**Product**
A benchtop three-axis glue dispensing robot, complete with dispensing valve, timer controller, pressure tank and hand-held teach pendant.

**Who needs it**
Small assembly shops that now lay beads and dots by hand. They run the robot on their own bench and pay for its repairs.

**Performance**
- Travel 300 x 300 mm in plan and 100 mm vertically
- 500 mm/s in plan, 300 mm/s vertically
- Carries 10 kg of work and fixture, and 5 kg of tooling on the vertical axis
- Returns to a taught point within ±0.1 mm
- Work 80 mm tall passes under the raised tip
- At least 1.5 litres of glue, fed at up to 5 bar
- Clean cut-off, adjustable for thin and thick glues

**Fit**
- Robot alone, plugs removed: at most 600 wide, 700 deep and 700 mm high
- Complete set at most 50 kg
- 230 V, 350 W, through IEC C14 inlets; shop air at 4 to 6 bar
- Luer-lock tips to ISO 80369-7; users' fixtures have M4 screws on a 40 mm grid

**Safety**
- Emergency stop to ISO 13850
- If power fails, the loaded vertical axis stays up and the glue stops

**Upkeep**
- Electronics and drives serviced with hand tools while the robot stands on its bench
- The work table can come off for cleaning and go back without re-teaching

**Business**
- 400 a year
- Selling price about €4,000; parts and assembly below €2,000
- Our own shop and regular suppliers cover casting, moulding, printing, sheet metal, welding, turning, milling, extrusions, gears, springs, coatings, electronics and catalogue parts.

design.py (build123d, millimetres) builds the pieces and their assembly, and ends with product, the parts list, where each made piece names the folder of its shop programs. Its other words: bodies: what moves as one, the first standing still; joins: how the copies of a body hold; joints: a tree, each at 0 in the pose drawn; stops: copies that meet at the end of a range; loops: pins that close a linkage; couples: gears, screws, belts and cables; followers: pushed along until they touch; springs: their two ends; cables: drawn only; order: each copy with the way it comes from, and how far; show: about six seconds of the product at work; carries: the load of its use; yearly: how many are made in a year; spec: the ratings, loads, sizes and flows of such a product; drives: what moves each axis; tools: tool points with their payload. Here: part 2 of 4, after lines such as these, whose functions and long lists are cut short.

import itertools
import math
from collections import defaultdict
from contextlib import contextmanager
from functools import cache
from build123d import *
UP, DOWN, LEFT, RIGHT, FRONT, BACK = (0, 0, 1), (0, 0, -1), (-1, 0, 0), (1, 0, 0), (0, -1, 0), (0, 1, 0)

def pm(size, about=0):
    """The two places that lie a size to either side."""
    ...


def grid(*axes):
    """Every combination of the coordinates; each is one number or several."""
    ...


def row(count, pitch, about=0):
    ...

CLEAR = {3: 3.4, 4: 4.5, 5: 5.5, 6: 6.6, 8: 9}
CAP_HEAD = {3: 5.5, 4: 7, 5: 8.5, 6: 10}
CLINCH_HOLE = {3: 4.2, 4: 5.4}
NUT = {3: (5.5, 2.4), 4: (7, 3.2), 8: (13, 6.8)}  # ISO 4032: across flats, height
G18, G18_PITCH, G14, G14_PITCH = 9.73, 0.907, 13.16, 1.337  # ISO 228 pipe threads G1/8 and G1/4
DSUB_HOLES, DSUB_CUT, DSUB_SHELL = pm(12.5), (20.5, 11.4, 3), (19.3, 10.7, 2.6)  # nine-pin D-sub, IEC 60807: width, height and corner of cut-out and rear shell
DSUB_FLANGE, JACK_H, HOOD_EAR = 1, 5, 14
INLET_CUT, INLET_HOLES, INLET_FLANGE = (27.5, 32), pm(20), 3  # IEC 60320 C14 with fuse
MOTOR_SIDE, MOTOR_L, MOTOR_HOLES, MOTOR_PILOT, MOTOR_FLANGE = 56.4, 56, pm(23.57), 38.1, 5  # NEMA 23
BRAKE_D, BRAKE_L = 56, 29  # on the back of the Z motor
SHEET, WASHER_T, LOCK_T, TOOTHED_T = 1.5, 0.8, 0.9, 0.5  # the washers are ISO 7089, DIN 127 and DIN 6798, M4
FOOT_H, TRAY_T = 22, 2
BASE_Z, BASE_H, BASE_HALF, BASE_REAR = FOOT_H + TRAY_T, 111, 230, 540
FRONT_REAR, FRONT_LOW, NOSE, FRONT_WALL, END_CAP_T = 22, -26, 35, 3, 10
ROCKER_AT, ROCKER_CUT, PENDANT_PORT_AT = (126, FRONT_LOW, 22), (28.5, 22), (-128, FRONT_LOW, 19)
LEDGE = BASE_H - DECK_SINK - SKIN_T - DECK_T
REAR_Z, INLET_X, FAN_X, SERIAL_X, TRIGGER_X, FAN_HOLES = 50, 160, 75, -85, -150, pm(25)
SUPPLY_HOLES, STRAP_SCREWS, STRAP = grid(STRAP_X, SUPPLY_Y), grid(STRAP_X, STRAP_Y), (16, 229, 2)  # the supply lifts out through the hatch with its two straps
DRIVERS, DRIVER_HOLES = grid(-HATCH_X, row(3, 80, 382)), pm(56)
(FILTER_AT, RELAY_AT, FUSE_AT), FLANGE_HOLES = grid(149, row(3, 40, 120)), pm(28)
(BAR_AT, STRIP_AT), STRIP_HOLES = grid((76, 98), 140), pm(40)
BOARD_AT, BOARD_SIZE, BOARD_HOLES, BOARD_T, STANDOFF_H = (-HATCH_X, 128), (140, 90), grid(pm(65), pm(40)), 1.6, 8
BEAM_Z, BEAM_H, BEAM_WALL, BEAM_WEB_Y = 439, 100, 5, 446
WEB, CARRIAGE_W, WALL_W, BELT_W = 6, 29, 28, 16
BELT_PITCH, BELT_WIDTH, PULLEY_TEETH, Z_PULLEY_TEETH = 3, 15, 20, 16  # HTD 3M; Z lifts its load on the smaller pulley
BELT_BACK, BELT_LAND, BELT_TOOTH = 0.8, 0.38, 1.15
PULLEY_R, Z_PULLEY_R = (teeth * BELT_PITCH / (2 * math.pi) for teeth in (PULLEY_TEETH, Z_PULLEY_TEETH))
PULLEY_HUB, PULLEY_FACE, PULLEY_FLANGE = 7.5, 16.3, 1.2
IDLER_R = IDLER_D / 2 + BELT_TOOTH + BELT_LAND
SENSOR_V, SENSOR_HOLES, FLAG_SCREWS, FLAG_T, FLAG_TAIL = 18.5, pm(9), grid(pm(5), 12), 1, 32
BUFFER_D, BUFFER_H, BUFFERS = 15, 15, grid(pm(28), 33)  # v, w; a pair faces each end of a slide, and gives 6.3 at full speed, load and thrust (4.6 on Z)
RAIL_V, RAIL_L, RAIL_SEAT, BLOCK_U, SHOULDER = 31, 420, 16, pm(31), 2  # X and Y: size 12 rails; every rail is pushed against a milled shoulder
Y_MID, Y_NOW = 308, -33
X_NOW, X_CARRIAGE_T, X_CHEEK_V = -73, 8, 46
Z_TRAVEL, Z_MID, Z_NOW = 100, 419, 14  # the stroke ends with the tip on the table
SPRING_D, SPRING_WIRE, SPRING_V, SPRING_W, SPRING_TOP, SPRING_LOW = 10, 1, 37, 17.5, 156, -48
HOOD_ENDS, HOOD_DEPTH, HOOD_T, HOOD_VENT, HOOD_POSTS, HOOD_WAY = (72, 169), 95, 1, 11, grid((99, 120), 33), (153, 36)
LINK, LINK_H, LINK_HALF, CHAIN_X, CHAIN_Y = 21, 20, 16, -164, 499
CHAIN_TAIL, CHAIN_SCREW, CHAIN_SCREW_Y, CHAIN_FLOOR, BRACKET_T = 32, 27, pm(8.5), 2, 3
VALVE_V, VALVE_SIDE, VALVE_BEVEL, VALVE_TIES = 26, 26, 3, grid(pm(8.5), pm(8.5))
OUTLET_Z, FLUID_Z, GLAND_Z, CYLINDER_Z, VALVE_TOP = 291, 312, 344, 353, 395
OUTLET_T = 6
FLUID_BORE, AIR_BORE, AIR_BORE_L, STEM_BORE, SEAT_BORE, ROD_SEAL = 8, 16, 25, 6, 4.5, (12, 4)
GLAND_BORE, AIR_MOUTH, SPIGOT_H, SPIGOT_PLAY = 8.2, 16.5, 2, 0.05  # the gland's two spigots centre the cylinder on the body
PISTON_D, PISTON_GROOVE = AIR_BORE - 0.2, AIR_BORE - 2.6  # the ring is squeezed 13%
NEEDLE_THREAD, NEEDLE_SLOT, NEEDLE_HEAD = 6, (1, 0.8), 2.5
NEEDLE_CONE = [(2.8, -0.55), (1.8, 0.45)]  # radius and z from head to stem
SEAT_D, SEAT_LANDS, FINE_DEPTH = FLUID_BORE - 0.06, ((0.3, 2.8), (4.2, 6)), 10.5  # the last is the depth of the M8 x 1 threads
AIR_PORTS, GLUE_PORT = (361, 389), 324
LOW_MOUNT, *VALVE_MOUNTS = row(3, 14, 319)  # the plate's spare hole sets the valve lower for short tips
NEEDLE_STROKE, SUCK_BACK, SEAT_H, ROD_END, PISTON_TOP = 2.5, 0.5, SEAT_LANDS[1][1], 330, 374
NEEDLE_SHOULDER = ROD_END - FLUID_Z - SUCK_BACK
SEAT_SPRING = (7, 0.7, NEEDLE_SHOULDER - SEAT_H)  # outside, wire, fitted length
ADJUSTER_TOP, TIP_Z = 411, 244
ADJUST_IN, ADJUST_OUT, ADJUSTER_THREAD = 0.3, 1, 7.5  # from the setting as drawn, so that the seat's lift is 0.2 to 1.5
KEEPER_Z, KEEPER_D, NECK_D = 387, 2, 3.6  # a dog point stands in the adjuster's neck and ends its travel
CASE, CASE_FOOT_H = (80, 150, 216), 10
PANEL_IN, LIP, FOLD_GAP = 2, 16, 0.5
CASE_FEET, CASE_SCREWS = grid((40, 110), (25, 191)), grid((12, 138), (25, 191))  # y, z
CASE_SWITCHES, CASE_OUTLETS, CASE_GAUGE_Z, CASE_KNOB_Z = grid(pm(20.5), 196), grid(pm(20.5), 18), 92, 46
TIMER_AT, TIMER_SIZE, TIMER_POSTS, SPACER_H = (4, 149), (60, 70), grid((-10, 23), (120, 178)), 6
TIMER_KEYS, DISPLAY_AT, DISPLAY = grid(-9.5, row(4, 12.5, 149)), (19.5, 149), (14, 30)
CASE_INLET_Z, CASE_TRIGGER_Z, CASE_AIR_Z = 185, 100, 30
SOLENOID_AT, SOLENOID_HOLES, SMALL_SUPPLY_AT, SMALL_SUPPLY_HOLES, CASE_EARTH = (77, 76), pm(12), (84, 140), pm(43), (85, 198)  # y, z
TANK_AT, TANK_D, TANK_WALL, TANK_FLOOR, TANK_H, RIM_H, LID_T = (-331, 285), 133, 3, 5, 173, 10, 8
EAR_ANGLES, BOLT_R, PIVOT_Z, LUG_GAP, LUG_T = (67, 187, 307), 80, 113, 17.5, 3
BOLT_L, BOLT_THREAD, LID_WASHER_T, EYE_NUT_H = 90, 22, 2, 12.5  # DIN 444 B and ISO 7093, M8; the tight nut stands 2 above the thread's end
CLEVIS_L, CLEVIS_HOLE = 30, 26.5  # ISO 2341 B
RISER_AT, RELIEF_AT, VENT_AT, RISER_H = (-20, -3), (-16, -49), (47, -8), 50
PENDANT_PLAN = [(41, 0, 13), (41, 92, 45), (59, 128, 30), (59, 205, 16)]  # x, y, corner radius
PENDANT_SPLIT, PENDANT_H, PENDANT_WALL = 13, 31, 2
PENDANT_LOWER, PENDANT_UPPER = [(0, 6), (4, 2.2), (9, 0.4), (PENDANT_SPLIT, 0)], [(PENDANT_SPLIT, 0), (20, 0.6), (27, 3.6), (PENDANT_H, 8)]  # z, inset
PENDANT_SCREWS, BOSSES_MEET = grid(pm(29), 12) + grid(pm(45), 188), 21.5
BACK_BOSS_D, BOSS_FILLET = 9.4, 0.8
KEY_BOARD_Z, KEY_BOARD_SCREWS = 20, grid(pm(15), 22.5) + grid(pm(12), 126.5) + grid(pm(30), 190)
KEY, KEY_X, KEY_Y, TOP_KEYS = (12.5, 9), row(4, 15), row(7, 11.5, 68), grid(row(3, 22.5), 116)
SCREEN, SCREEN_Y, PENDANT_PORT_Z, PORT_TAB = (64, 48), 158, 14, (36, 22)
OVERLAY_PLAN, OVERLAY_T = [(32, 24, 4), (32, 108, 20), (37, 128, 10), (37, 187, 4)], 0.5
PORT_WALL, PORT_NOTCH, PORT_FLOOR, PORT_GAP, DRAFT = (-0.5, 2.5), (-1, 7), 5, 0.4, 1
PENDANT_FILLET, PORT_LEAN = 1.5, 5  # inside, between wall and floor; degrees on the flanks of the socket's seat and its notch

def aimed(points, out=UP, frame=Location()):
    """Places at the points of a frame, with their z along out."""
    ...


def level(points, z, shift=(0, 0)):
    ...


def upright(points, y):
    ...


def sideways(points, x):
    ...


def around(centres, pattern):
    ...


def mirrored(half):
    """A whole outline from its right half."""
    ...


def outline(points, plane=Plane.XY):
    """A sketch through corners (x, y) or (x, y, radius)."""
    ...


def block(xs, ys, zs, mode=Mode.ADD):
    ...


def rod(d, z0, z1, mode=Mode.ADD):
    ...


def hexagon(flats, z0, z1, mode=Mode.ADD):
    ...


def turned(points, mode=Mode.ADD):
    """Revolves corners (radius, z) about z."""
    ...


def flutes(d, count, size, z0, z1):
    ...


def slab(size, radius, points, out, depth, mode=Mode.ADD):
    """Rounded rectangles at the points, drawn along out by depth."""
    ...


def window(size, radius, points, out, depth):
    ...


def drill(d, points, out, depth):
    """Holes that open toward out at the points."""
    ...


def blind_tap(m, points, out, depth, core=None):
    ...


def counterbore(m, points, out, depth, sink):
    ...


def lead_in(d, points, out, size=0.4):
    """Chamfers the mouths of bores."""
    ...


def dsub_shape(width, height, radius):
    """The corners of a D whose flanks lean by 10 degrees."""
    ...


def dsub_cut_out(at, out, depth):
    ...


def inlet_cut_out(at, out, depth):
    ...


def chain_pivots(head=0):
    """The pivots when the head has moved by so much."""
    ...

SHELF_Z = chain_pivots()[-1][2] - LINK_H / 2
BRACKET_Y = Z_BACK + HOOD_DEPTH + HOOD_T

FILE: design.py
def make_chain_bracket():
    """x from the head's middle, y from the hood, z from the shelf."""
    t, reach = BRACKET_T, CHAIN_Y - BRACKET_Y
    with BuildPart() as part:
        extrude(outline([(0, -58), (0, 0, 2 * t), (reach + LINK_HALF, 0), (reach + LINK_HALF, -t), (t, -t, t), (t, -58)], Plane.YZ.offset(-42)), 46)
        block((-42, -24), (0, reach + LINK_HALF), (-14, 0), Mode.SUBTRACT)
        drill(CLEAR[4], [(-v, t, Z_MID + u - SHELF_Z) for u, v in HOOD_POSTS], BACK, t)
        drill(3, grid(chain_pivots()[-1][0] - CHAIN_SCREW - X_NOW, [reach + y for y in CHAIN_SCREW_Y], 0), UP, t)
    return part.part


# ---- Suck-back valve: most pieces have z from their own lower end
def valve_block(z0, z1):
    half, flat = VALVE_SIDE / 2, VALVE_SIDE / 2 - VALVE_BEVEL
    extrude(outline(mirrored([(flat, -half), (half, -flat), (half, flat), (flat, half)]), Plane.XY.offset(z0)), z1 - z0)


def rod_seal_seat(z, deeper=0):
    d, depth = ROD_SEAL
    drill(d, [(0, 0, z)], UP, depth + deeper)
    lead_in(d, [(0, 0, z)], UP)


def make_valve_cylinder():
    height, half = VALVE_TOP - CYLINDER_Z, VALVE_SIDE / 2
    lower, upper = (z - CYLINDER_Z for z in AIR_PORTS)
    with BuildPart() as part:
        valve_block(0, height)
        drill(AIR_BORE, [(0, 0, 0)], DOWN, AIR_BORE_L)
        drill(AIR_MOUTH, [(0, 0, 0)], DOWN, lower + 3)  # takes the gland's spigot, and keeps the piston's ring off the port's edge
        lead_in(AIR_BORE, [(0, 0, lower + 3)], DOWN, 0.2)
        drill(19, [(0, 0, 0)], DOWN, 0.8)  # seat of the face seal
        drill(STEM_BORE, [(0, 0, height)], UP, height)
        drill(8, [(0, 0, height)], UP, ADJUSTER_THREAD)  # M8 x 1 for the adjuster
        drill(7, [(0, 0, height)], UP, ADJUSTER_THREAD + 2.5)
        lead_in(STEM_BORE, [(0, 0, height - ADJUSTER_THREAD - 2.5)], UP, 0.3)
        drill(3, [(0, half, KEEPER_Z - CYLINDER_Z)], BACK, half)  # the adjuster's keeper
        blind_tap(3, level(VALVE_TIES, 0), DOWN, 7.5)
        drill(5, [(0, -half, lower)], FRONT, 7)  # M5 air ports
        drill(5, [(0, -half, upper)], FRONT, 5.5)
        drill(4.2, [(0, -half, upper)], FRONT, 7.5)
        drill(2.5, [(0, -6, AIR_BORE_L)], DOWN, upper - AIR_BORE_L)  # from the upper port to the piston's top
    return part.part


def make_valve_gland():
    height = CYLINDER_Z - GLAND_Z
    top = height + SPIGOT_H
    with BuildPart() as part:
        valve_block(0, height)
        rod(AIR_MOUTH - SPIGOT_PLAY, height, top)
        rod(ROD_SEAL[0] - SPIGOT_PLAY, -SPIGOT_H, 0)  # it also keeps the body's seal down
        ends = part.edges().sort_by(Axis.Z)
        chamfer([ends[0], ends[-1]], 0.25)
        drill(GLAND_BORE, [(0, 0, top)], UP, top + SPIGOT_H)
        rod_seal_seat(top)
        drill(CLEAR[3], level(VALVE_TIES, height), UP, height)
        drill(2, [(0, -VALVE_SIDE / 2, 2.8)], FRONT, VALVE_SIDE / 2)  # weep hole between the two seals
    return part.part


def make_valve_body():
    height, half = GLAND_Z - FLUID_Z, VALVE_SIDE / 2
    port = [(0, -half, GLUE_PORT - FLUID_Z)]
    with BuildPart() as part:
        valve_block(0, height)
        drill(FLUID_BORE, [(0, 0, height)], UP, height)
        rod_seal_seat(height, SPIGOT_H)
        drill(12, [(0, 0, 0)], DOWN, 1.2)  # face seal
        lead_in(FLUID_BORE, [(0, 0, 1.2)], DOWN, 0.3)
        drill(CLEAR[3], level(VALVE_TIES, height), UP, height)
        drill(G18, port, FRONT, 6.4)  # G1/8 glue port
        drill(8.8, port, FRONT, 7.9)
        drill(4.5, port, FRONT, half)
        blind_tap(4, grid(0, half, [z - FLUID_Z for z in VALVE_MOUNTS]), BACK, 5.2)
    return part.part


def make_valve_outlet():
    height = FLUID_Z - OUTLET_Z
    with BuildPart() as part:
        valve_block(height - OUTLET_T, height)
        rod(14, 0, height - OUTLET_T)
        drill(3, [(0, 0, height)], UP, height)
        drill(6.5, [(0, 0, height)], UP, 7)  # room for the needle's head
        drill(11.5, [(0, 0, 0)], DOWN, 1.2)  # face seal
        drill(8, [(0, 0, 0)], DOWN, FINE_DEPTH)  # M8 x 1 for the Luer adapter
        drill(7, [(0, 0, 0)], DOWN, FINE_DEPTH + 2)
        counterbore(3, level(VALVE_TIES, height - OUTLET_T), DOWN, OUTLET_T, 3)
    return part.part


def make_piston():
    """Rod, stop collar and piston in one."""
    top, stop = PISTON_TOP - ROD_END, CYLINDER_Z + SPIGOT_H + NEEDLE_STROKE - ROD_END
    r, big, groove = FLUID_BORE / 2 - 0.03, PISTON_D / 2, PISTON_GROOVE / 2
    with BuildPart() as part:
        turned([(0, 0), (r - 0.4, 0), (r, 0.8), (r, stop), (7.3, stop), (7.3, top - 7), (big, top - 6), (big, top - 4), (groove, top - 4), (groove, top - 2), (big, top - 2), (big, top - 0.5), (big - 0.5, top), (0, top)])
        blind_tap(3, [(0, 0, 0)], DOWN, NEEDLE_THREAD)
    return part.part


def make_needle():
    """z from the seat's edge; the M3 end screws into the piston's rod up to its shoulder."""
    (head, _), (stem, _) = NEEDLE_CONE
    z, top = NEEDLE_SHOULDER, NEEDLE_SHOULDER + NEEDLE_THREAD - 1
    with BuildPart() as part:
        turned([(0, -NEEDLE_HEAD), (head, -NEEDLE_HEAD), *NEEDLE_CONE, (stem, z), (1.15, z), (1.15, z + 1), (1.5, z + 1), (1.5, top - 0.4), (1.1, top), (0, top)])
        block(pm(3), pm(NEEDLE_SLOT[0] / 2), (-NEEDLE_HEAD, NEEDLE_SLOT[1] - NEEDLE_HEAD), Mode.SUBTRACT)
    return part.part


def make_valve_seat():
    """The closing needle lifts it, which draws glue back from the tip."""
    r, ((lead, low), (high, top)) = SEAT_D / 2, SEAT_LANDS
    with BuildPart() as part:
        turned([(SEAT_BORE / 2, 0), (r - lead, 0), (r, lead), (r, low), (3.2, low), (3.2, high), (r, high), (r, top), (SEAT_BORE / 2, top)])
    return part.part


def make_seat_spring():
    outer, wire, fitted = SEAT_SPRING
    return make_ring(outer - 2 * wire, outer, fitted)


ADJUSTER_NECK = (KEEPER_Z - PISTON_TOP - KEEPER_D / 2 - ADJUST_OUT, KEEPER_Z - PISTON_TOP + KEEPER_D / 2 + ADJUST_IN)


def make_adjuster():
    """A sealed stem that stops the rising piston and so sets the suck-back, a neck for the keeper, M8 x 1, and a knurled knob."""
    top, (low, high), r = ADJUSTER_TOP - PISTON_TOP, ADJUSTER_NECK, STEM_BORE / 2 - 0.04
    knob = top - 10
    with BuildPart() as part:
        turned([(0, 0), (2.5, 0), (r, 0.8), (r, 6), (2.2, 6), (2.2, 7.4), (r, 7.4), (r, low), (NECK_D / 2, low), (NECK_D / 2, high), (r, high), (r, high + 1), (3.4, high + 1), (4, high + 1.6),
                (4, knob - 2), (3.3, knob - 2), (3.3, knob), (6.25, knob), (6.25, top - 0.5), (5.75, top), (0, top)])
    return part.part


def make_lock_ring():
    with BuildPart() as part:
        turned([(4, 0), (8, 0), (8, 3.5), (7.5, 4), (4, 4)])
    return part.part


# ---- Controller
def case_shell(side):
    """One half of the sleeve; the halves meet on top and underneath."""
    half, depth, height = CASE[0] / 2, CASE[1], CASE[2]
    t, gap = SHEET, FOLD_GAP
    section = [(gap, 0), (half, 0, 2.5 + t), (half, height, 2.5 + t), (gap, height), (gap, height - t), (half - t, height - t, 2.5), (half - t, t, 2.5), (gap, t)]
    with BuildPart() as part:
        extrude(outline([(side * p[0], *p[1:]) for p in section], Plane.XZ), -depth)
        m, holes = (3, CASE_SCREWS) if side > 0 else (4, CASE_FEET)
        drill(m + 2 * FOLD_GAP, sideways(holes, side * half), (side, 0, 0), t)
    return part.part


def make_left_shell():
    return case_shell(-1)


def make_right_shell():
    return case_shell(1)


CHASSIS_X, REAR_PANEL_Y = CASE[0] / 2 - SHEET, CASE[1] - PANEL_IN
CASE_STUDS = around([SOLENOID_AT], grid(SOLENOID_HOLES, 0)) + around([SMALL_SUPPLY_AT], grid(SMALL_SUPPLY_HOLES, 0))


def make_chassis():
    """Front panel, left wall and rear panel in one fold."""
    t, x, front, rear, height = SHEET, CHASSIS_X, PANEL_IN, REAR_PANEL_Y, CASE[2]
    outer = [(x, front + LIP), (x, front, 2 * t), (-x, front, 2 * t), (-x, rear, 2 * t), (x, rear, 2 * t), (x, rear - LIP)]
    inner = [(x - t, rear - LIP), (x - t, rear - t, t), (t - x, rear - t, t), (t - x, front + t, t), (x - t, front + t, t), (x - t, front + LIP)]
    with BuildPart() as part:
        extrude(outline(outer + inner, Plane.XY.offset(4.2)), height - 8.4)
        for y in (front, rear - t):
            block(pm(x - 2 * t - 0.5), (y, y + t), (t + FOLD_GAP, height - t - FOLD_GAP))
        for d, points in ((16.2, CASE_SWITCHES), (12.2, CASE_OUTLETS), (40.4, [(0, CASE_GAUGE_Z)]), (30.4, [(0, CASE_KNOB_Z)]), (7.6, TIMER_KEYS), (CLEAR[3], TIMER_POSTS)):
            drill(d, upright(points, front), FRONT, t)
        window((DISPLAY[0] + 0.8, DISPLAY[1] + 0.8), 0.5, upright([DISPLAY_AT], front), FRONT, t)
        inlet_cut_out((0, rear, CASE_INLET_Z), BACK, t)
        drill(12.2, grid(0, rear, (CASE_TRIGGER_Z, CASE_AIR_Z)), BACK, t)
        drill(3, sideways(CASE_STUDS, -x), LEFT, t)  # for pressed studs and nuts
        drill(CLINCH_HOLE[4], sideways(CASE_FEET, -x), LEFT, t)
        drill(4, sideways([CASE_EARTH], -x), LEFT, t)
        drill(CLINCH_HOLE[3], sideways(CASE_SCREWS, x), RIGHT, t)
    return part.part


def bare_board(size, holes):
    with BuildPart() as part:
        slab(size, 2, [(0, 0, 0)], UP, BOARD_T)
        drill(3.2, level(holes, BOARD_T), UP, BOARD_T)
    return part.part


def on_timer(points):
    """The panel's (x, z) on the timer board, whose parts face into the case."""
    return [(x - TIMER_AT[0], TIMER_AT[1] - z) for x, z in points]


def make_timer_board():
    return bare_board(TIMER_SIZE, on_timer(TIMER_POSTS))


def make_motion_board():
    return bare_board(BOARD_SIZE, BOARD_HOLES)


# ---- Pressure tank, TIG welded
def make_tank_shell():
    with BuildPart() as part:
        rod(TANK_D, 0, TANK_H - RIM_H - TANK_FLOOR)
        rod(TANK_D - 2 * TANK_WALL, 0, TANK_H, Mode.SUBTRACT)
    return part.part


def make_tank_floor():
    with BuildPart() as part:
        rod(TANK_D, 0, TANK_FLOOR)
    return part.part


def make_tank_rim():
    """The rebate holds the lid's O-ring."""
    r = TANK_D / 2
    with BuildPart() as part:
        turned([(57, 0), (r, 0), (r, RIM_H - 0.5), (r - 0.5, RIM_H), (63, RIM_H), (63, RIM_H - 2.4), (57, RIM_H - 2.4)])
    return part.part


def make_tank_lug():
    """x outward and y upward from the pin."""
    root = math.sqrt((TANK_D / 2) ** 2 - (LUG_GAP / 2) ** 2) - BOLT_R
    with BuildPart() as part:
        extrude(outline([(root, -12), (7, -12, 2), (18, 13, 2), (15, 18, 2), (root, 18)]), LUG_T)
        drill(8.4, [(0, 0, LUG_T)], UP, LUG_T)
    return part.part


def make_tank_lid():
    with BuildPart() as part:
        with BuildSketch() as plan:
            Circle(TANK_D / 2 + 1)
            with PolarLocations(BOLT_R - 6, len(EAR_ANGLES), EAR_ANGLES[0]):
                RectangleRounded(38, 30, 6)
            fillet([v for v in plan.vertices() if abs(math.hypot(v.X, v.Y) - TANK_D / 2 - 1) < 0.01], 12)
            with PolarLocations(BOLT_R + 10, len(EAR_ANGLES), EAR_ANGLES[0]):
                SlotCenterToCenter(20, CLEAR[8], mode=Mode.SUBTRACT)
        extrude(amount=LID_T)
        drill(G14, level([(0, 0), RISER_AT], LID_T), UP, LID_T)  # G1/4: glue outlet and air inlet
        drill(G18, level([RELIEF_AT, VENT_AT], LID_T), UP, LID_T)  # G1/8: relief and vent
    return part.part


# ---- Teach pendant
def pendant_plan(z, inset):
    with BuildSketch(Plane.XY.offset(z)) as plan:
        add(outline(mirrored(PENDANT_PLAN)))
        offset(amount=-inset - 0.01)
    return plan.sketch


@cache
def pendant_body(upper, wall=0):
    """One half as a solid; with a wall, the room inside it."""
    with BuildPart() as part:
        loft([pendant_plan(z, inset + 1.25 * wall) for z, inset in (PENDANT_UPPER if upper else PENDANT_LOWER)])
        if wall:
            block(pm(70), (-5, 215), (wall, PENDANT_H - wall), Mode.INTERSECT)
            fillet(part.faces().sort_by(Axis.Z)[-1 if upper else 0].edges(), PENDANT_FILLET)
    return part.part


def port_notch():
    """The front's room for the socket's seat; core and cavity shut on its leaning flanks."""
    with BuildPart() as part:
        extrude(outline(mirrored(grid(PORT_TAB[0] / 2 + PORT_GAP, PORT_NOTCH)), Plane.XY.offset(PENDANT_SPLIT)), PORT_TAB[1] + PORT_GAP - PENDANT_SPLIT, taper=PORT_LEAN)
    return part.part


def bosses(points, d, tip, root, mode=Mode.ADD):
    """Round bosses or their cores, which widen by the draft from tip to root."""
    height = abs(root - tip)
    with Locations(*aimed(level(points, (tip + root) / 2), UP if root > tip else DOWN)):
        Cone(d / 2, d / 2 + height * math.tan(math.radians(DRAFT)), height, mode=mode)


def back_boss():
    """A screw boss of the back, rounded where it meets the floor."""
    root = BACK_BOSS_D / 2 + (BOSSES_MEET - PENDANT_WALL) * math.tan(math.radians(DRAFT))
    foot, sunk = root + 2 * BOSS_FILLET, PENDANT_WALL / 2
    with BuildPart() as part:
        turned([(0, sunk), (foot, sunk), (foot, PENDANT_WALL), (root, PENDANT_WALL, BOSS_FILLET), (BACK_BOSS_D / 2, BOSSES_MEET), (0, BOSSES_MEET)])
    return part.part


def make_pendant_back():
    lean = (PORT_TAB[1] - PENDANT_SPLIT) * math.tan(math.radians(PORT_LEAN))
    with BuildPart() as part:
        add(pendant_body(False))
        add(pendant_body(False, PENDANT_WALL), mode=Mode.SUBTRACT)
        block(pm(PORT_TAB[0] / 2), PORT_NOTCH, (PORT_FLOOR, PORT_TAB[1]), Mode.SUBTRACT)
        loft([outline(mirrored([(PORT_TAB[0] / 2 + wider, PORT_WALL[0]), (PORT_TAB[0] / 2 + wider, PORT_WALL[1] + thicker)]), Plane.XY.offset(z))
              for z, wider, thicker in ((PORT_FLOOR - 1, 0.1, 0.1), (PENDANT_SPLIT, 0.2, 0), (PORT_TAB[1], 0.2 - lean, -0.1))], ruled=True)  # flat seat of the socket
        with Locations(*PENDANT_SCREWS):
            add(back_boss())
        drill(3.3, level(PENDANT_SCREWS, 0), DOWN, BOSSES_MEET)
        bosses(PENDANT_SCREWS, 6.2, BOSSES_MEET - 3, 0, Mode.SUBTRACT)
        dsub_cut_out((0, PORT_WALL[0], PENDANT_PORT_Z), FRONT, 3.2)
    return part.part


KEYS = grid(KEY_X, KEY_Y) + TOP_KEYS


def pendant_windows(z, depth):
    window(SCREEN, 1, [(0, SCREEN_Y, z)], UP, depth)
    window((KEY[0] + 0.8, KEY[1] + 0.8), 1.5, level(KEYS, z), UP, depth)


def make_pendant_front():
    board_top = KEY_BOARD_Z + BOARD_T
    with BuildPart() as part:
        add(pendant_body(True))
        add(pendant_body(True, PENDANT_WALL), mode=Mode.SUBTRACT)
        add(port_notch(), mode=Mode.SUBTRACT)
        for points, z, d, pilot in ((PENDANT_SCREWS, BOSSES_MEET, 5.6, 2.1), (KEY_BOARD_SCREWS, board_top, 4.6, 1.5)):
            bosses(points, d, z, PENDANT_H - 1)
            bosses(points, pilot, PENDANT_H - PENDANT_WALL, z, Mode.SUBTRACT)
        pendant_windows(PENDANT_H, PENDANT_WALL + 0.1)
    return part.part


def make_keypad_overlay():
    with BuildPart() as part:
        extrude(outline(mirrored(OVERLAY_PLAN)), OVERLAY_T)
        pendant_windows(OVERLAY_T, OVERLAY_T)
    return part.part


KEY_BOARD_PLAN = mirrored([(33, 18, 2), (33, 108, 2), (39, 122, 2), (39, 195, 2)])


def make_key_board():
    with BuildPart() as part:
        extrude(outline(KEY_BOARD_PLAN), BOARD_T)
        drill(2.4, level(KEY_BOARD_SCREWS, BOARD_T), UP, BOARD_T)
    return part.part


# ---- Bought parts: fasteners and seals
def shank(m, length):
    return [(0, -length), (0.38 * m, -length), (m / 2, 0.12 * m - length)]


def make_cap_screw(m, length):
    r = CAP_HEAD[m] / 2
    with BuildPart() as part:
        turned(shank(m, length) + [(m / 2, 0), (r, 0), (r, 0.9 * m), (0.9 * r, m), (0, m)])
        hexagon(max(m - 1, 2.5), 0.45 * m, m, Mode.SUBTRACT)
    return part.part


def make_button_screw(m, length):
    with BuildPart() as part:
        turned(shank(m, length) + [(m / 2, 0), (0.95 * m, 0), (0.95 * m, 0.1 * m), (0.62 * m, 0.55 * m, 0.55 * m), (0, 0.55 * m)])
        hexagon(m / 2 + 0.5, 0.22 * m, m, Mode.SUBTRACT)
    return part.part


def make_sunk_screw(m, length):
    with BuildPart() as part:
        turned(shank(m, length) + [(m / 2, -0.62 * m), (1.12 * m, 0), (0, 0)])
        hexagon(m / 2 + 0.5, -0.44 * m, 0, Mode.SUBTRACT)
    return part.part


def make_tapping_screw(d, length):
    with BuildPart() as part:
        turned([(0, -length), (0.1 * d, -length), (d / 2, 0.8 * d - length), (d / 2, 0), (0.95 * d, 0), (0.95 * d, 0.83 * d, 0.35 * d), (0, 0.83 * d)])
        for size in ((d, d / 5), (d / 5, d)):
            block(pm(size[0] / 2), pm(size[1] / 2), (0.4 * d, d), Mode.SUBTRACT)
    return part.part


def make_set_screw(m, length):
    with BuildPart() as part:
        turned(shank(m, length) + [(m / 2, 0), (0, 0)])
        hexagon(m / 2, -m / 2, 0, Mode.SUBTRACT)
    return part.part


def make_dog_screw(m, length, dog):
    with BuildPart() as part:
        add(make_set_screw(m, length - m / 2))
        rod(dog, -length, m / 2 - length)
    return part.part


def make_nut(m, flats=None, height=3):
    flats, height = (flats, height) if flats else NUT[m]
    with BuildPart() as part:
        hexagon(flats, 0, height)
        rod(m, 0, height, Mode.SUBTRACT)
    return part.part


def make_lock_nut():
    with BuildPart() as part:
        add(make_nut(4))
        turned([(2, 3.2), (3.3, 3.2), (2.8, 5), (2, 5)])
    return part.part


def make_clinch_nut(m, outside):
    with BuildPart() as part:
        rod(CLINCH_HOLE[m], -0.9, 0)
        rod(outside, 0, m / 2)
        rod(m, -0.9, m / 2, Mode.SUBTRACT)
    return part.part


def make_ring(bore, outside, height):
    with BuildPart() as part:
        rod(outside, 0, height)
        rod(bore, 0, height, Mode.SUBTRACT)
    return part.part


def make_pin(d, length):
    with BuildPart() as part:
        rod(d, 0, length)
        chamfer(part.edges().filter_by(GeomType.CIRCLE), 0.3)
    return part.part


def make_o_ring(bore, cord):
    with BuildPart() as part:
        Torus((bore + cord) / 2, cord / 2)
    return part.part


def make_rubber_foot():
    with BuildPart() as part:
        turned([(0, -FOOT_H), (23, -FOOT_H, 3), (25, 0), (4, 0), (4, 14), (0, 14)])
    return part.part


def make_hex_post(length):
    with BuildPart() as part:
        hexagon(8, 0, length)
        rod(4, -6, 0)
        rod(4, length - 10, length, Mode.SUBTRACT)
    return part.part


def make_grommet(hole, wall):
    r, lip = hole / 2, 1
    with BuildPart() as part:
        turned([(r - 1.5, -lip), (r + lip, -lip), (r + lip, 0), (r, 0), (r, wall), (r + lip, wall), (r + lip, wall + lip), (r - 1.5, wall + lip)])
    return part.part


# ---- Bought parts: guides and drives
def rail_bar(size, length, play=0, mode=Mode.ADD):
    w, h = size / 2 + play, size * 2 / 3
    extrude(outline(mirrored([(w, -play), (w, 0.45 * h), (w - 1, 0.58 * h), (w - 1, 0.68 * h), (w, 0.8 * h), (w, h + play)]), Plane.YZ), length / 2, both=True, mode=mode)


def make_rail(size, length, holes):
    height = size * 2 / 3
    with BuildPart() as part:
        rail_bar(size, length)
        drill(3.5, grid(holes, 0, height), UP, height)
        drill(6, grid(holes, 0, height), UP, 4.5)
    return part.part


def make_guide_block(size, width, length, steel, holes):
    top, gap = size + 1, size // 3 - 1
    with BuildPart() as part:
        block(pm(steel / 2), pm(width / 2), (gap, top))
        block(pm(length / 2), pm(width / 2 - 0.4), (gap, top - 0.5))
        rail_bar(size, length, 0.05, Mode.SUBTRACT)
        drill(3, level(holes, top), UP, 3.6)
    return part.part


MOTOR_SOCKET, SHAFT_L, SHAFT_FLAT = (-MOTOR_SIDE / 2 - 5, 0, 8 - MOTOR_L), 24, 3.5
BRAKE_SOCKET = (MOTOR_SOCKET[0], 0, -8 - MOTOR_L)


def make_motor():
    with BuildPart() as part:
        block(pm(MOTOR_SIDE / 2), pm(MOTOR_SIDE / 2), (-MOTOR_L, 0))
        chamfer(part.edges().filter_by(Axis.Z), 3)
        window((20, 20), 4.8, grid(pm(MOTOR_HOLES[1] + 5.2), pm(MOTOR_HOLES[1] + 5.2), -MOTOR_FLANGE), UP, MOTOR_L)
        rod(MOTOR_PILOT, 0, 1.6)
        drill(5.1, grid(MOTOR_HOLES, MOTOR_HOLES, 0), UP, MOTOR_FLANGE)
        rod(8.1, -45, 2, Mode.SUBTRACT)
        block((MOTOR_SOCKET[0], -MOTOR_SIDE / 2), pm(8), pm(4, MOTOR_SOCKET[2]))  # keyed plug of the four leads
    return part.part


def make_brake():
    """Springs close it whenever its coil has no current."""
    with BuildPart() as part:
        turned([(0, -MOTOR_L), (0, -MOTOR_L - BRAKE_L), (BRAKE_D / 2, -MOTOR_L - BRAKE_L, 2), (BRAKE_D / 2, -MOTOR_L)])
        block((BRAKE_SOCKET[0], 0), pm(4), pm(3, BRAKE_SOCKET[2]))  # keyed plug of the two leads
    return part.part


def make_motor_shaft():
    with BuildPart() as part:
        rod(8, -44.9, SHAFT_L)
        chamfer(part.edges().sort_by(Axis.Z)[-1], 0.4)
        block((SHAFT_FLAT, 5), pm(4), (3, SHAFT_L), Mode.SUBTRACT)
    return part.part


def make_pulley(teeth, r):
    low, tip = PULLEY_HUB + PULLEY_FLANGE, r - BELT_LAND
    with BuildPart() as part:
        with BuildSketch(Plane.XY.offset(low)):
            Circle(tip)
            with PolarLocations(tip, teeth):
                SlotOverall(2.6, 2.2, mode=Mode.SUBTRACT)
        extrude(amount=PULLEY_FACE)
        rod(16, 0, PULLEY_HUB)
        for z in (PULLEY_HUB, low + PULLEY_FACE):
            rod(round(2 * r) + 4, z, z + PULLEY_FLANGE)
        rod(8, 0, 30, Mode.SUBTRACT)
        for out in (RIGHT, BACK):
            drill(3, [(8 * out[0], 8 * out[1], PULLEY_HUB / 2)], out, 8)
    return part.part


def belt_wraps(span, r):
    """The lengths that lie on the pulley and on the idler."""
    lean = 2 * math.atan((IDLER_R - r) / span)
    return r * (math.pi - lean), IDLER_R * (math.pi + lean)


def make_belt(span, clamp, r=PULLEY_R):
    """The pulley turns at the origin and the idler at -span; the two ends meet at -clamp."""
    wraps = belt_wraps(span, r)
    marks = list(itertools.accumulate((clamp, wraps[0], span, wraps[1], span - clamp)))

    def at(s, h):
        if s <= marks[0] or s >= marks[3]:
            return (s - clamp - (marks[4] if s > marks[0] else 0), -r - h)
        if s <= marks[2]:
            turn, on = (min(s, marks[1]) - marks[0]) / r, max(s - marks[1], 0)
            return ((r + h) * math.sin(turn) + on * math.cos(turn), on * math.sin(turn) - (r + h) * math.cos(turn))
        turn = (s - marks[3]) / IDLER_R
        return ((IDLER_R + h) * math.sin(turn) - span, IDLER_R - r - (IDLER_R + h) * math.cos(turn))

    teeth = [(k + 0.5) * BELT_PITCH for k in range(int(marks[2] / BELT_PITCH))]
    teeth += [marks[4] - (k + 0.5) * BELT_PITCH for k in range(int(marks[4] / BELT_PITCH) - len(teeth))][::-1]
    tooth = ((-0.95, 0), (-0.45, BELT_TOOTH), (0.45, BELT_TOOTH), (0.95, 0))
    with BuildPart() as part:
        with BuildLine() as back:
            for a, b, c in ((marks[0], marks[1], marks[2]), (marks[2], marks[3], marks[0])):
                ThreePointArc(at(a, BELT_BACK), at((a + b) / 2, BELT_BACK), at(b, BELT_BACK))
                Line(at(b, BELT_BACK), at(c, BELT_BACK))
        extrude(Face(back.wire(), [Wire.make_polygon([at(s + u, -BELT_LAND - h) for s in teeth for u, h in tooth])]), BELT_WIDTH, dir=UP)
    return part.part


def make_home_sensor():
    with BuildPart() as part:
        block(pm(13), pm(6), (0, 2))
        block(pm(4), pm(6), (0, 10.5))
        block(pm(4), pm(2.5), (3.5, 12), Mode.SUBTRACT)
        drill(3.3, grid(SENSOR_HOLES, 0, 2), UP, 2)
    return part.part


def make_buffer():
    with BuildPart() as part:
        turned(shank(4, 6) + [(2, 0), (BUFFER_D / 2, 0), (BUFFER_D / 2, BUFFER_H, 1), (0, BUFFER_H)])
    return part.part


def make_spring_post():
    hook = SPRING_W - WEB
    with BuildPart() as part:
        turned(shank(4, 6) + [(2, 0), (2.5, 0), (2.5, hook - 0.6), (1.5, hook - 0.6), (1.5, hook + 0.6), (2.5, hook + 0.6), (2.5, hook + 2.5), (0, hook + 2.5)])
        hexagon(6, 0, 4)
    return part.part


SPRING_SPAN = SPRING_TOP - Z_NOW - SPRING_LOW


def make_z_spring():
    """Its eyes hang on posts at x = 0 and x = SPRING_SPAN."""
    wire, eye = SPRING_WIRE, SPRING_D / 2 - SPRING_WIRE - 1.5
    with BuildPart() as part:
        with Locations(*aimed([(0, 0, 0)], RIGHT)):
            rod(SPRING_D, 6, SPRING_SPAN - 6)
            rod(SPRING_D - 2 * wire, 6 + wire, SPRING_SPAN - 6 - wire, Mode.SUBTRACT)
            rod(3, 0, SPRING_SPAN, Mode.SUBTRACT)
        with Locations((eye, 0), (SPRING_SPAN - eye, 0)):
            Torus((SPRING_D - wire) / 2, wire / 2)
    return part.part


def chain_walls(sketch):
    for side in (-1, 1):
        extrude(Plane.XZ.offset(side * (LINK_HALF - 4)) * sketch, side * 4)


def chain_knuckle(x, way):
    """Halves the walls round a pivot: way 1 leaves the inner leaf with its pin, -1 the outer leaf with its hole."""
    with BuildSketch() as relief:
        with Locations((x, 0)):
            Circle(LINK_H / 2 + 0.3)
            Rectangle(8, LINK_H)
            with Locations((0, LINK_H / 4)):
                Rectangle(13, LINK_H / 2)
            if way > 0:
                Circle(2.5, mode=Mode.SUBTRACT)
    for side in (-1, 1):
        extrude(Plane.XZ.offset(side * (LINK_HALF - 2 - 0.1 * way)) * relief.sketch, side * way * 2.1, mode=Mode.SUBTRACT)
        drill(5.2, [(x, side * LINK_HALF, 0)], (0, side, 0), 0.6 if way > 0 else 2)


def make_chain_link():
    with BuildPart() as part:
        chain_walls(outline([(x, z, LINK_H / 2 - 0.01) for x, z in ((-LINK_H / 2, -LINK_H / 2), (LINK + LINK_H / 2, -LINK_H / 2), (LINK + LINK_H / 2, LINK_H / 2), (-LINK_H / 2, LINK_H / 2))]))
        for z in pm(LINK_H / 2 - 1):
            block(pm(3.5, LINK / 2), pm(LINK_HALF - 4), pm(1, z))
        chain_knuckle(0, -1)
        chain_knuckle(LINK, 1)
    return part.part

def make_chain_end(way):
    """way 1: the end on the beam; -1: the end on the head, which lies the other way up."""
    r, tail = way * LINK_H / 2, -way * CHAIN_TAIL
    with BuildPart() as part:
        chain_walls(outline([(tail, -r), (r, -r, abs(r) - 0.01), (r, r, abs(r) - 0.01), (-0.5 * r, r), (-1.3 * r, 0.3 * r), (tail, 0.3 * r, 2)]))
        block((tail, tail + way * 10), pm(LINK_HALF - 4), (-r, way * CHAIN_FLOOR - r))
        drill(CLEAR[3], grid(-way * CHAIN_SCREW, CHAIN_SCREW_Y, -r), (0, 0, -way), CHAIN_FLOOR)
        chain_knuckle(0, way)
    return part.part


# ---- Bought parts: controls and electrics
def tabs(points, z, width=3):
    for x, y in points:
        block(pm(0.4, x), pm(width / 2, y), (z - 7, z))


def make_button_body(barrel, head):
    with BuildPart() as part:
        turned([(0, -30), (barrel / 2 - 1, -30), (barrel / 2 - 1, -16), (barrel / 2, -16), (barrel / 2, 0), (head / 2, 0), (head / 2, 0.8), (head / 2 - 1.5, 2), (7.1, 2), (7.1, -7), (0, -7)])
        tabs(grid(pm(4), 0), -30)
    return part.part


def make_button_cap():
    with BuildPart() as part:
        turned([(0, -4.5), (7, -4.5), (7, 2.4, 0.6), (0, 2.4)])
    return part.part


def make_stop_body():
    with BuildPart() as part:
        turned([(0, -36), (10, -36), (10, -15), (11, -15), (11, 0), (13.5, 0), (13, 8), (7.1, 8), (7.1, -5), (0, -5)])
        tabs(grid(pm(5), pm(4)), -36)
    return part.part


def make_stop_head():
    with BuildPart() as part:
        turned([(0, -1), (7, -1), (7, 12), (12.5, 12), (15, 17, 1), (15, 25, 3), (0, 26.5)])
    return part.part


ROCKER_TABS = grid((0, 10), pm(5.5))


def make_rocker_housing():
    half = ROCKER_CUT[0] / 2 - 0.1
    with BuildPart() as part:
        slab((31, 25), 1, [(0, 0, 0)], UP, 2.2)
        slab((2 * half, ROCKER_CUT[1] - 0.2), 2, [(0, 0, 0)], UP, -17)
        extrude(outline(mirrored([(half + 0.6, -FRONT_WALL - 0.2), (half - 0.2, -12)]), Plane.XZ), 5, both=True)  # snap wings
        for x in pm(half - 1.5):
            block(pm(0.6, x), pm(7), (-15, 0), Mode.SUBTRACT)
        window((21.4, 17.4), 0.5, [(0, 0, 2.2)], UP, 8)
        drill(2.1, [(0, -10, 0)], FRONT, 20)
        tabs(ROCKER_TABS, -17, 6.3)
    return part.part


def make_rocker():
    with BuildPart() as part:
        extrude(outline([(-9.5, -3), (9.5, -3), (10, 2.8), (0, 3.4), (-9, 5.6)], Plane.XZ), 8.6, both=True)
        with Locations(*aimed([(0, 0, 0)], FRONT)):
            rod(2, -9.9, 9.9)
    return part.part


def make_dsub_socket():
    with BuildPart() as part:
        slab((31, 12.5), 1, [(0, 0, 0)], UP, DSUB_FLANGE)
        extrude(outline(dsub_shape(*DSUB_SHELL)), -10)
        extrude(outline(mirrored([(7.3, -4, 2), (8.5, 4, 2)])), DSUB_FLANGE + JACK_H + 1)
        drill(1, grid(row(5, 2.77), 1.4, 7) + grid(row(4, 2.77), -1.4, 7), UP, 4)
        drill(3.2, grid(DSUB_HOLES, 0, DSUB_FLANGE), UP, DSUB_FLANGE)
    return part.part


def make_jack_post():
    with BuildPart() as part:
        hexagon(4.7, 0, JACK_H)
        rod(3, -8, 0)
        rod(3, 0.8, JACK_H, Mode.SUBTRACT)
    return part.part


PLUG_L = 42


def make_dsub_plug():
    with BuildPart() as part:
        extrude(outline(mirrored([(16.5, 0, 1), (16.5, HOOD_EAR, 0.5), (8.8, HOOD_EAR), (8.8, 24, 4), (6, 31, 1)]), Plane.XZ), 7.5, both=True)
        slab((33, 15), 2.5, [(0, 0, 0)], UP, PLUG_L, Mode.INTERSECT)
        turned([(0, 30), (4.6, 30), (3.4, PLUG_L), (0, PLUG_L)])
        for k in range(3):  # ribs of the strain relief
            rod(11 - k, 32 + 3.4 * k, 34 + 3.4 * k)
        extrude(outline(mirrored([(7.9, -4.6, 2.5), (9.2, 4.6, 2.5)])), -JACK_H + 0.5)
        extrude(outline(mirrored([(7.4, -4.1, 2), (8.6, 4.1, 2)]), Plane.XY.offset(1.1)), -7, mode=Mode.SUBTRACT)
        drill(3.2, grid(DSUB_HOLES, 0, HOOD_EAR), UP, HOOD_EAR)
    return part.part


def make_thumb_screw():
    with BuildPart() as part:
        turned(shank(3, HOOD_EAR + 3.5) + [(1.5, 0), (2.8, 0), (2.8, 9), (3.3, 10), (3.3, 22, 0.8), (0, 22)])
        block(pm(0.5), pm(4), (20.5, 22), Mode.SUBTRACT)
    return part.part


def make_round_socket():
    with BuildPart() as part:
        turned([(0, -14), (4.5, -14), (4.5, -9), (6, -9), (6, 0), (7.5, 0), (7.5, 1.5), (6, 1.5), (6, 6.5), (0, 6.5)])
    return part.part


def make_round_plug():
    with BuildPart() as part:
        turned([(6, 1.5), (7.5, 1.5), (7.5, 10), (6, 10), (6, 22), (4, 30), (0, 30), (0, 7.2), (6, 7.2)])
    return part.part


INLET_TABS = {"live": (-7, 3), "neutral": (7, 3), "earth": (0, 9)}


def make_mains_inlet():
    with BuildPart() as part:
        extrude(outline(mirrored([(15.5, -18, 2), (26, 0, 5), (15.5, 18, 2)])), INLET_FLANGE)
        slab((INLET_CUT[0] - 0.4, INLET_CUT[1] - 0.4), 2, [(0, 0, 0)], UP, -22)
        extrude(outline(mirrored([(12, -3, 1), (12, 8), (7, 13)]), Plane.XY.offset(INLET_FLANGE)), -17, mode=Mode.SUBTRACT)
        window((22, 7), 1, [(0, -10.2, INLET_FLANGE)], UP, 0.6)  # fuse drawer
        tabs(INLET_TABS.values(), -7, 4)
        tabs(INLET_TABS.values(), -22, 4.8)
        drill(CLEAR[3], grid(INLET_HOLES, 0, INLET_FLANGE), UP, INLET_FLANGE)
    return part.part


def make_fan_frame():
    with BuildPart() as part:
        slab((60, 60), 4, [(0, 0, 0)], UP, 25)
        rod(57, 0, 25, Mode.SUBTRACT)
        for size in ((58, 3), (3, 58)):
            block(pm(size[0] / 2), pm(size[1] / 2), (0, 3))
        rod(26, 0, 3)
        rod(8, 0, 18)
        drill(CLEAR[4], grid(FAN_HOLES, FAN_HOLES, 25), UP, 25)
    return part.part


def make_fan_rotor():
    with BuildPart() as part:
        with PolarLocations(19, 7):
            with Locations(Location((0, 0, 13), (40, 0, 0))):
                Box(16, 1, 18)
        rod(27, 3.2, 23)
        rod(8.1, 0, 18.1, Mode.SUBTRACT)
    return part.part


def terminals(points, z, size=6):
    for x, y in points:
        block(pm(size / 2, x), pm(size / 2, y), (0, z))
    drill(size / 2, level(points, z), UP, 1)


SUPPLY_TERMINALS = grid(row(9, 9.5), -99)


def make_power_supply():
    with BuildPart() as part:
        block(pm(57.5), (-90.5, 107.5), (0, 30))
        block(pm(57.5), pm(107.5), (0, 6))
        terminals(SUPPLY_TERMINALS, 18, 8)
        window((3, 50), 1.4, grid(row(9, 6), 50, 30), UP, 1)
        drill(4, level(SUPPLY_HOLES, 0), DOWN, 5)
    return part.part


SMALL_SUPPLY_TERMINALS = grid(33, row(5, 8))


def make_small_supply():
    with BuildPart() as part:
        block((-39, 27), pm(25.5), (0, 28))
        block(pm(47), pm(25.5), (0, 4.5))
        terminals(SMALL_SUPPLY_TERMINALS, 16)
        drill(CLEAR[3], grid(SMALL_SUPPLY_HOLES, 0, 4.5), UP, 4.5)
    return part.part


DRIVER_PLUGS = dict(zip(("signal", "brake", "power", "motor"), grid(row(4, 24), -38)))


def make_driver():
    with BuildPart() as part:
        block(pm(59), pm(34), (0, 3))
        block(pm(51), pm(34), (0, 34))
        for x, y in DRIVER_PLUGS.values():
            block(pm(10, x), pm(4, y), (10, 24))
        window((90, 3), 1, grid(0, row(5, 7, 12), 34), UP, 8)
        drill(CLEAR[4], grid(DRIVER_HOLES, 0, 3), UP, 3)
    return part.part


CAN_TABS = grid(pm(14), pm(8))


def make_flanged_can():
    """The case of the relay, and of the mains filter."""
    with BuildPart() as part:
        slab((66, 14), 4, [(0, 0, 0)], UP, 3)
        slab((44, 34), 2, [(0, 0, 0)], UP, 28)
        tabs(CAN_TABS, 35, 6.3)
        drill(CLEAR[4], grid(FLANGE_HOLES, 0, 3), UP, 3)
    return part.part


STRIP_TERMINALS = grid(pm(6), row(6, 11))


def make_terminal_strip():
    with BuildPart() as part:
        block(pm(12), pm(45), (0, 3))
        block(pm(12), pm(34), (0, 10))
        terminals(STRIP_TERMINALS, 15, 8)
        drill(CLEAR[4], grid(0, STRIP_HOLES, 3), UP, 3)
    return part.part


BAR_TERMINALS, FUSE_TABS = grid(0, row(8, 8)), grid(pm(17), 0)


def make_earth_bar():
    with BuildPart() as part:
        block(pm(5), pm(45), (0, 3))
        block(pm(5), pm(33), (0, 9))
        terminals(BAR_TERMINALS, 12)
        drill(CLEAR[4], grid(0, STRIP_HOLES, 3), UP, 3)
    return part.part


def make_fuse_holder():
    """With its blade fuse, which pulls out upward."""
    with BuildPart() as part:
        slab((66, 14), 4, [(0, 0, 0)], UP, 3)
        slab((24, 12), 1, [(0, 0, 0)], UP, 16)
        slab((19, 5), 1, [(0, 0, 16)], UP, 10)
        tabs(FUSE_TABS, 10, 6.3)
        drill(CLEAR[4], grid(FLANGE_HOLES, 0, 3), UP, 3)
    return part.part


def make_ring_terminal():
    with BuildPart() as part:
        rod(9, 0, 0.8)
        block((0, 16), pm(2), (0, 0.8))
        block((9, 16), pm(2), (0, 4))
        rod(4.3, 0, 1, Mode.SUBTRACT)
    return part.part


def make_tile(size, height, radius=1):
    """A key or a display on a board."""
    with BuildPart() as part:
        slab(size, radius, [(0, 0, 0)], UP, height)
    return part.part


def make_case_foot():
    with BuildPart() as part:
        turned(shank(4, 6) + [(2, 0), (10, 0), (10, CASE_FOOT_H, 0.5), (2, CASE_FOOT_H), (2, CASE_FOOT_H - 5.2), (0, CASE_FOOT_H - 5.2)])
    return part.part


# ---- Bought parts: air and glue
REGULATOR_PORT, REGULATOR_HALF, REGULATOR_FACE = -22, 18, 14


def make_regulator():
    """Air enters at -x and leaves at +x; the gauge's port reads the outlet."""
    with BuildPart() as part:
        turned([(0, -12), (17, -12), (17, 0, 1), (15, 0), (15, 9), (8, 9), (8, 24), (0, 24)])
        slab((2 * REGULATOR_HALF - 6, 2 * REGULATOR_FACE), 5, [(0, 0, REGULATOR_PORT - 10)], UP, 20)
        with Locations(*aimed([(0, 0, REGULATOR_PORT)], RIGHT)):  # the ports' bosses
            rod(19, -REGULATOR_HALF, REGULATOR_HALF)
        for side in (-1, 1):
            drill(G14, [(side * REGULATOR_HALF, 0, REGULATOR_PORT)], (side, 0, 0), 10)
        drill(G18, [(0, REGULATOR_FACE, REGULATOR_PORT)], BACK, 9)
        drill(5, [(REGULATOR_HALF, 0, REGULATOR_PORT)], RIGHT, 2 * REGULATOR_HALF)
        drill(2, [(0, REGULATOR_FACE, REGULATOR_PORT)], BACK, REGULATOR_FACE)
    return part.part


def make_regulator_knob():
    with BuildPart() as part:
        turned([(8.05, 9.1), (13.5, 9.1), (12.8, 39, 2), (0, 39), (0, 24.1), (8.05, 24.1)])
        flutes(28, 10, 4, 18, 40)
    return part.part


def make_regulator_ring():
    with BuildPart() as part:
        turned([(15, 0), (18.3, 0), (18.3, 6), (17.3, 7), (15, 7)])
        flutes(39, 8, 5, 0, 7)
    return part.part


def make_tank_gauge():
    with BuildPart() as part:
        turned([(0, -8), (G18 / 2, -8), (G18 / 2, 5), (20.5, 5, 2), (20.5, 27, 1), (17.6, 27), (17.6, 23), (0.75, 23), (0.75, 25.2), (0, 25.2)])
        hexagon(12, 0, 5)
    return part.part


GAUGE_STUB, CONNECTOR_L = (-26, -34), 22  # the panel gauge's G1/8 thread, and the connector on it


def make_panel_gauge():
    root, end = GAUGE_STUB
    with BuildPart() as part:
        turned([(0, end), (G18 / 2, end), (G18 / 2, -22), (20, -22), (20, 0), (23.5, 0), (22.5, 6, 2), (17.6, 6), (17.6, 2), (0.75, 2), (0.75, 4.2), (0, 4.2)])
        hexagon(12, root, -22)
        drill(2, [(0, 0, end)], DOWN, 10)
    return part.part


def make_gauge_connector():
    with BuildPart() as part:
        turned([(0, 0), (5, 0), (5, CONNECTOR_L - 3), (3.5, CONNECTOR_L - 3), (3.5, CONNECTOR_L - 1.5), (5, CONNECTOR_L - 1.5), (5, CONNECTOR_L), (0, CONNECTOR_L)])
        hexagon(14, 0, 12)
        drill(G18, [(0, 0, 0)], DOWN, 9.5)
        rod(4, 0, CONNECTOR_L, Mode.SUBTRACT)
    return part.part


def make_dial():
    with BuildPart() as part:
        rod(35.2, 0, 0.6)
        rod(2.5, 0, 1, Mode.SUBTRACT)
        with PolarLocations(14.5, 11, -45, 297):
            block(pm(1.8), pm(0.3), (0.3, 1), Mode.SUBTRACT)
    return part.part


def make_pointer():
    with BuildPart() as part:
        extrude(outline(mirrored([(1.4, -6), (0.3, 14)]), Plane.XY.offset(1)), 0.5)
        rod(4.5, 0, 2.2)
        rod(1.5, 0, 1.7, Mode.SUBTRACT)
    return part.part


def make_bulkhead():
    with BuildPart() as part:
        turned([(0, -16), (5, -16), (5, -12), (6, -12), (6, 6), (4, 6), (4, 8), (5.5, 8), (5.5, 9.5), (0, 9.5)])
        hexagon(14, 0, 5)
        rod(4, -16, 10, Mode.SUBTRACT)
    return part.part


def make_push_in():
    with BuildPart() as part:
        turned([(0, -8), (G14 / 2, -8), (G14 / 2, 10), (4.5, 12), (4.5, 14.5), (6, 14.5), (6, 16.5), (0, 16.5)])
        hexagon(15, 0, 8)
        rod(5, -8, 17, Mode.SUBTRACT)
    return part.part


SOLENOID_PORTS = {"supply": (0, -14, 9), "open": (-6, 14, 9), "shut": (6, 14, 9)}


def make_solenoid_valve():
    with BuildPart() as part:
        block((-28, 28), pm(14), (0, 18.5))
        slab((26, 22), 2, [(41, 0, 0)], UP, 24)
        for x, y, z in SOLENOID_PORTS.values():
            drill(4, [(x, y, z)], BACK if y > 0 else FRONT, 6)
        drill(CLEAR[3], grid(SOLENOID_HOLES, 0, 18.5), UP, 18.5)
    return part.part


AIR_ELBOW, GLUE_ELBOW = (15, 0, 9), (24, 0, 11)  # the mouths


def make_air_elbow():
    reach, _, rise = AIR_ELBOW
    with BuildPart() as part:
        with Locations(*aimed([(reach / 2 - 2.5, 0, rise)], RIGHT)):
            Cone(2.8, 4.6, reach - 5)
        with Locations(*aimed([(0, 0, rise)], RIGHT)):
            rod(9.2, reach - 5, reach - 2)
            rod(7, reach - 2, reach - 1)
            rod(9.2, reach - 1, reach)
        turned([(0, -4), (2.5, -4), (2.5, 0), (3.2, 0), (3.2, rise + 3.4, 1.5), (0, rise + 3.4)])
        hexagon(7, 0, 3)
        rod(2, -4, rise, Mode.SUBTRACT)
        drill(2.6, [AIR_ELBOW], RIGHT, reach + 1.2)
    return part.part


PORT_ELBOW = (14, 0, 6.5)


def make_port_elbow(d):
    reach, _, rise = PORT_ELBOW
    with BuildPart() as part:
        turned([(0, -7), (d / 2, -7), (d / 2, 2), (4.5, 2), (4.5, 11, 2), (0, 11)])
        with Locations(*aimed([(0, 0, rise)], RIGHT)):
            rod(8, 0, reach)
        rod(3, -7, rise, Mode.SUBTRACT)
        drill(4, [PORT_ELBOW], RIGHT, reach + 2)
    return part.part


def make_glue_elbow():
    reach, _, rise = GLUE_ELBOW
    with BuildPart() as part:
        slab((18, 15), 3, [(1.5, 0, 0)], UP, rise + 7.5)
        fillet(part.edges().group_by(Axis.Z)[-1], 2)
        rod(G18, -5.5, 0)
        with BuildSketch(Plane.YZ.offset(reach)):  # the compression nut
            with Locations((0, rise)):
                RegularPolygon(7.5, 10)
        extrude(amount=-11)
        with Locations(*aimed([(0, 0, rise)], RIGHT)):
            rod(12, 0, reach)
        rod(4.5, -6, rise, Mode.SUBTRACT)
        drill(5, [GLUE_ELBOW], RIGHT, reach + 2.5)
    return part.part


def make_luer_adapter():
    """Male 6% Luer taper inside a lock collar, ISO 80369-7."""
    with BuildPart() as part:
        turned([(1, 9), (4, 9), (4, -5), (5, -6), (6.25, -10), (6.25, -19), (4.4, -26), (3.5, -26), (3.5, -13), (2.2, -13), (2, -20), (1, -20)])
        hexagon(12, -5, 0)
        flutes(13.5, 10, 2.4, -21, -8)
        rod(2, -20, 0, Mode.SUBTRACT)
    return part.part


def make_tip():
    end = TIP_Z - OUTLET_Z
    with BuildPart() as part:
        turned([(2.2, -13), (3.5, -13), (3.5, -18), (3.1, -18), (2.8, -26), (1.7, -31), (0.55, end), (0.3, end), (1.1, -31), (2, -20)])
    return part.part


def make_swing_bolt():
    with BuildPart() as part:
        with Locations(*aimed([(0, 0, 0)], FRONT)):
            rod(18, -4.75, 4.75)
        rod(8, 0, BOLT_L)
        drill(8.2, [(0, -5, 0)], FRONT, 10)
    return part.part


def make_eye_nut():
    with BuildPart() as part:
        turned([(0, 0), (10.5, 0), (10.5, 4), (8, 7), (7.5, EYE_NUT_H), (0, EYE_NUT_H)])
        with Locations(*aimed([(0, 0, 27.5)], FRONT)):
            Torus(15, 3.5)
        rod(8, 0, 24, Mode.SUBTRACT)
    return part.part


def make_clevis_pin():
    with BuildPart() as part:
        turned([(0, 3), (6, 3), (7, 2), (7, 0), (4, 0), (4, 2 - CLEVIS_L), (3.2, -CLEVIS_L), (0, -CLEVIS_L)])
        drill(2, [(0, 4, -CLEVIS_HOLE)], BACK, 8)
    return part.part


def make_split_pin():
    """z from the foot of its eye; the legs are bent apart behind a pin of 8."""
    with BuildPart() as part:
        rod(1.75, -9.4, 1)
        with Locations(*aimed([(0, 0, 2)], FRONT)):
            Torus(1.4, 0.5)
        for side in (-1, 1):
            with Locations(Location((0, 0, -8.7), (0, 120 * side, 0))):
                rod(1, 0, 7)  # half-round wire
    return part.part


def make_riser():
    with BuildPart() as part:
        rod(G14, -8, RISER_H + 8)
        hexagon(14, 0, RISER_H)
        rod(7, -8, RISER_H + 8, Mode.SUBTRACT)
    return part.part


TUBE_GLAND_H = 21


def make_tube_gland():
    with BuildPart() as part:
        turned([(0, -8), (G14 / 2, -8), (G14 / 2, 0), (6, 0), (6, TUBE_GLAND_H, 1), (0, TUBE_GLAND_H)])
        hexagon(14, 0, 5)
        hexagon(13, 8, 18)
        rod(8, -8, TUBE_GLAND_H, Mode.SUBTRACT)
    return part.part


def make_relief_valve():
    with BuildPart() as part:
        turned([(0, -7), (G18 / 2, -7), (G18 / 2, 0), (7.5, 0), (7.5, 31), (8.5, 31), (8.5, 41, 1.5), (1.5, 41), (1.5, 47), (2.3, 48), (2.3, 53, 1), (0, 53)])
        hexagon(16, 0, 7)
        drill(3, [(-9, 0, 35)], LEFT, 18)
    return part.part


def make_vent_valve():
    with BuildPart() as part:
        turned([(0, -7), (G18 / 2, -7), (G18 / 2, 0), (6, 0), (6, 37), (3, 37), (3, 46), (0, 46)])
        hexagon(14, 0, 6)
        hexagon(15, 15, 35)
        drill(4, [(0, 8, 25)], BACK, 6)
    return part.part


def make_vent_handle():
    with BuildPart() as part:
        rod(14, 37.1, 40)
        slab((11, 8), 2, [(0, 0, 40)], UP, 17)
        rod(6.1, 37, 46.1, Mode.SUBTRACT)
    return part.part


# ---- Where each copy stands, what it moves with, and when it is fitted
# Needle, idler pins, set screws and the screws of rails and slides get thread locker, pipe threads PTFE tape; neither is listed
places, bodies, order, joins, joints, couples, stops = defaultdict(list), defaultdict(list, frame=[]), [], [], [], [], []
benches, earths = [order], {}


def way_of(place, way=UP):
    return [round(c, 6) for c in (place * Pos(way)).position - place.position]


def point(place, at=(0, 0, 0)):
    return [round(c, 4) for c in (place * Pos(at)).position]


def stand(piece, body, spots):
    """Notes copies of a piece and gives their names."""
    spots = spots if isinstance(spots, list) else [spots]
    names = [f"{piece}-{len(places[piece]) + k + 1}" for k in range(len(spots))]
    places[piece] += spots
    bodies[body] += names
    return names


def step(names, way, travel=40):
    benches[-1].append({"put": names, **(way if isinstance(way, dict) else {"from": list(way), "travel": travel})})
    return names


def put(piece, body, spots, way=None, travel=40):
    """Fits copies in one step; they come along their own z unless a way is given."""
    names = stand(piece, body, spots)
    return step(names, way or way_of(places[piece][-1]), travel)


def screws(piece, body, frame, points, out=UP):
    return put(piece, body, aimed(points, out, frame), travel=float(piece.rpartition("x")[2]) + 8)


def locked_screws(piece, body, frame, points, out=UP):
    """M4 screws on spring washers."""
    put("Lock washer", body, aimed(points, out, frame), travel=10)
    screws(piece, body, frame * Pos(Vector(*out) * LOCK_T), points, out)


def locked_nut(body, place):
    put("Lock washer", body, place, travel=20)
    put("Nut M4", body, place * Pos(0, 0, LOCK_T), travel=20)


@contextmanager
def group(name, way, travel=60):
    """What is built on the bench and then fitted as one."""
    benches.append([])
    yield
    steps = benches.pop()
    benches[-1].append({"group": name, "steps": steps})
    step(["@" + name], way, travel)


def joint(name, kind, on, place, axis=UP, **more):
    joints.append({"name": name, "type": kind, "on": on, "moves": more.pop("moves", name), "at": point(place), "axis": way_of(place, axis), **more})


def join(names, other, how):
    joins.extend([name, other, how] for name in names)


BASE, DECK = Pos(0, 0, BASE_Z), Pos(0, 0, BASE_Z + LEDGE)
Y_AXIS = Location(Plane((0, Y_MID, BASE_Z + LEDGE - RAIL_SEAT), x_dir=BACK, z_dir=UP))
X_AXIS = Location(Plane((0, BEAM_WEB_Y, BEAM_Z), x_dir=RIGHT, z_dir=FRONT))
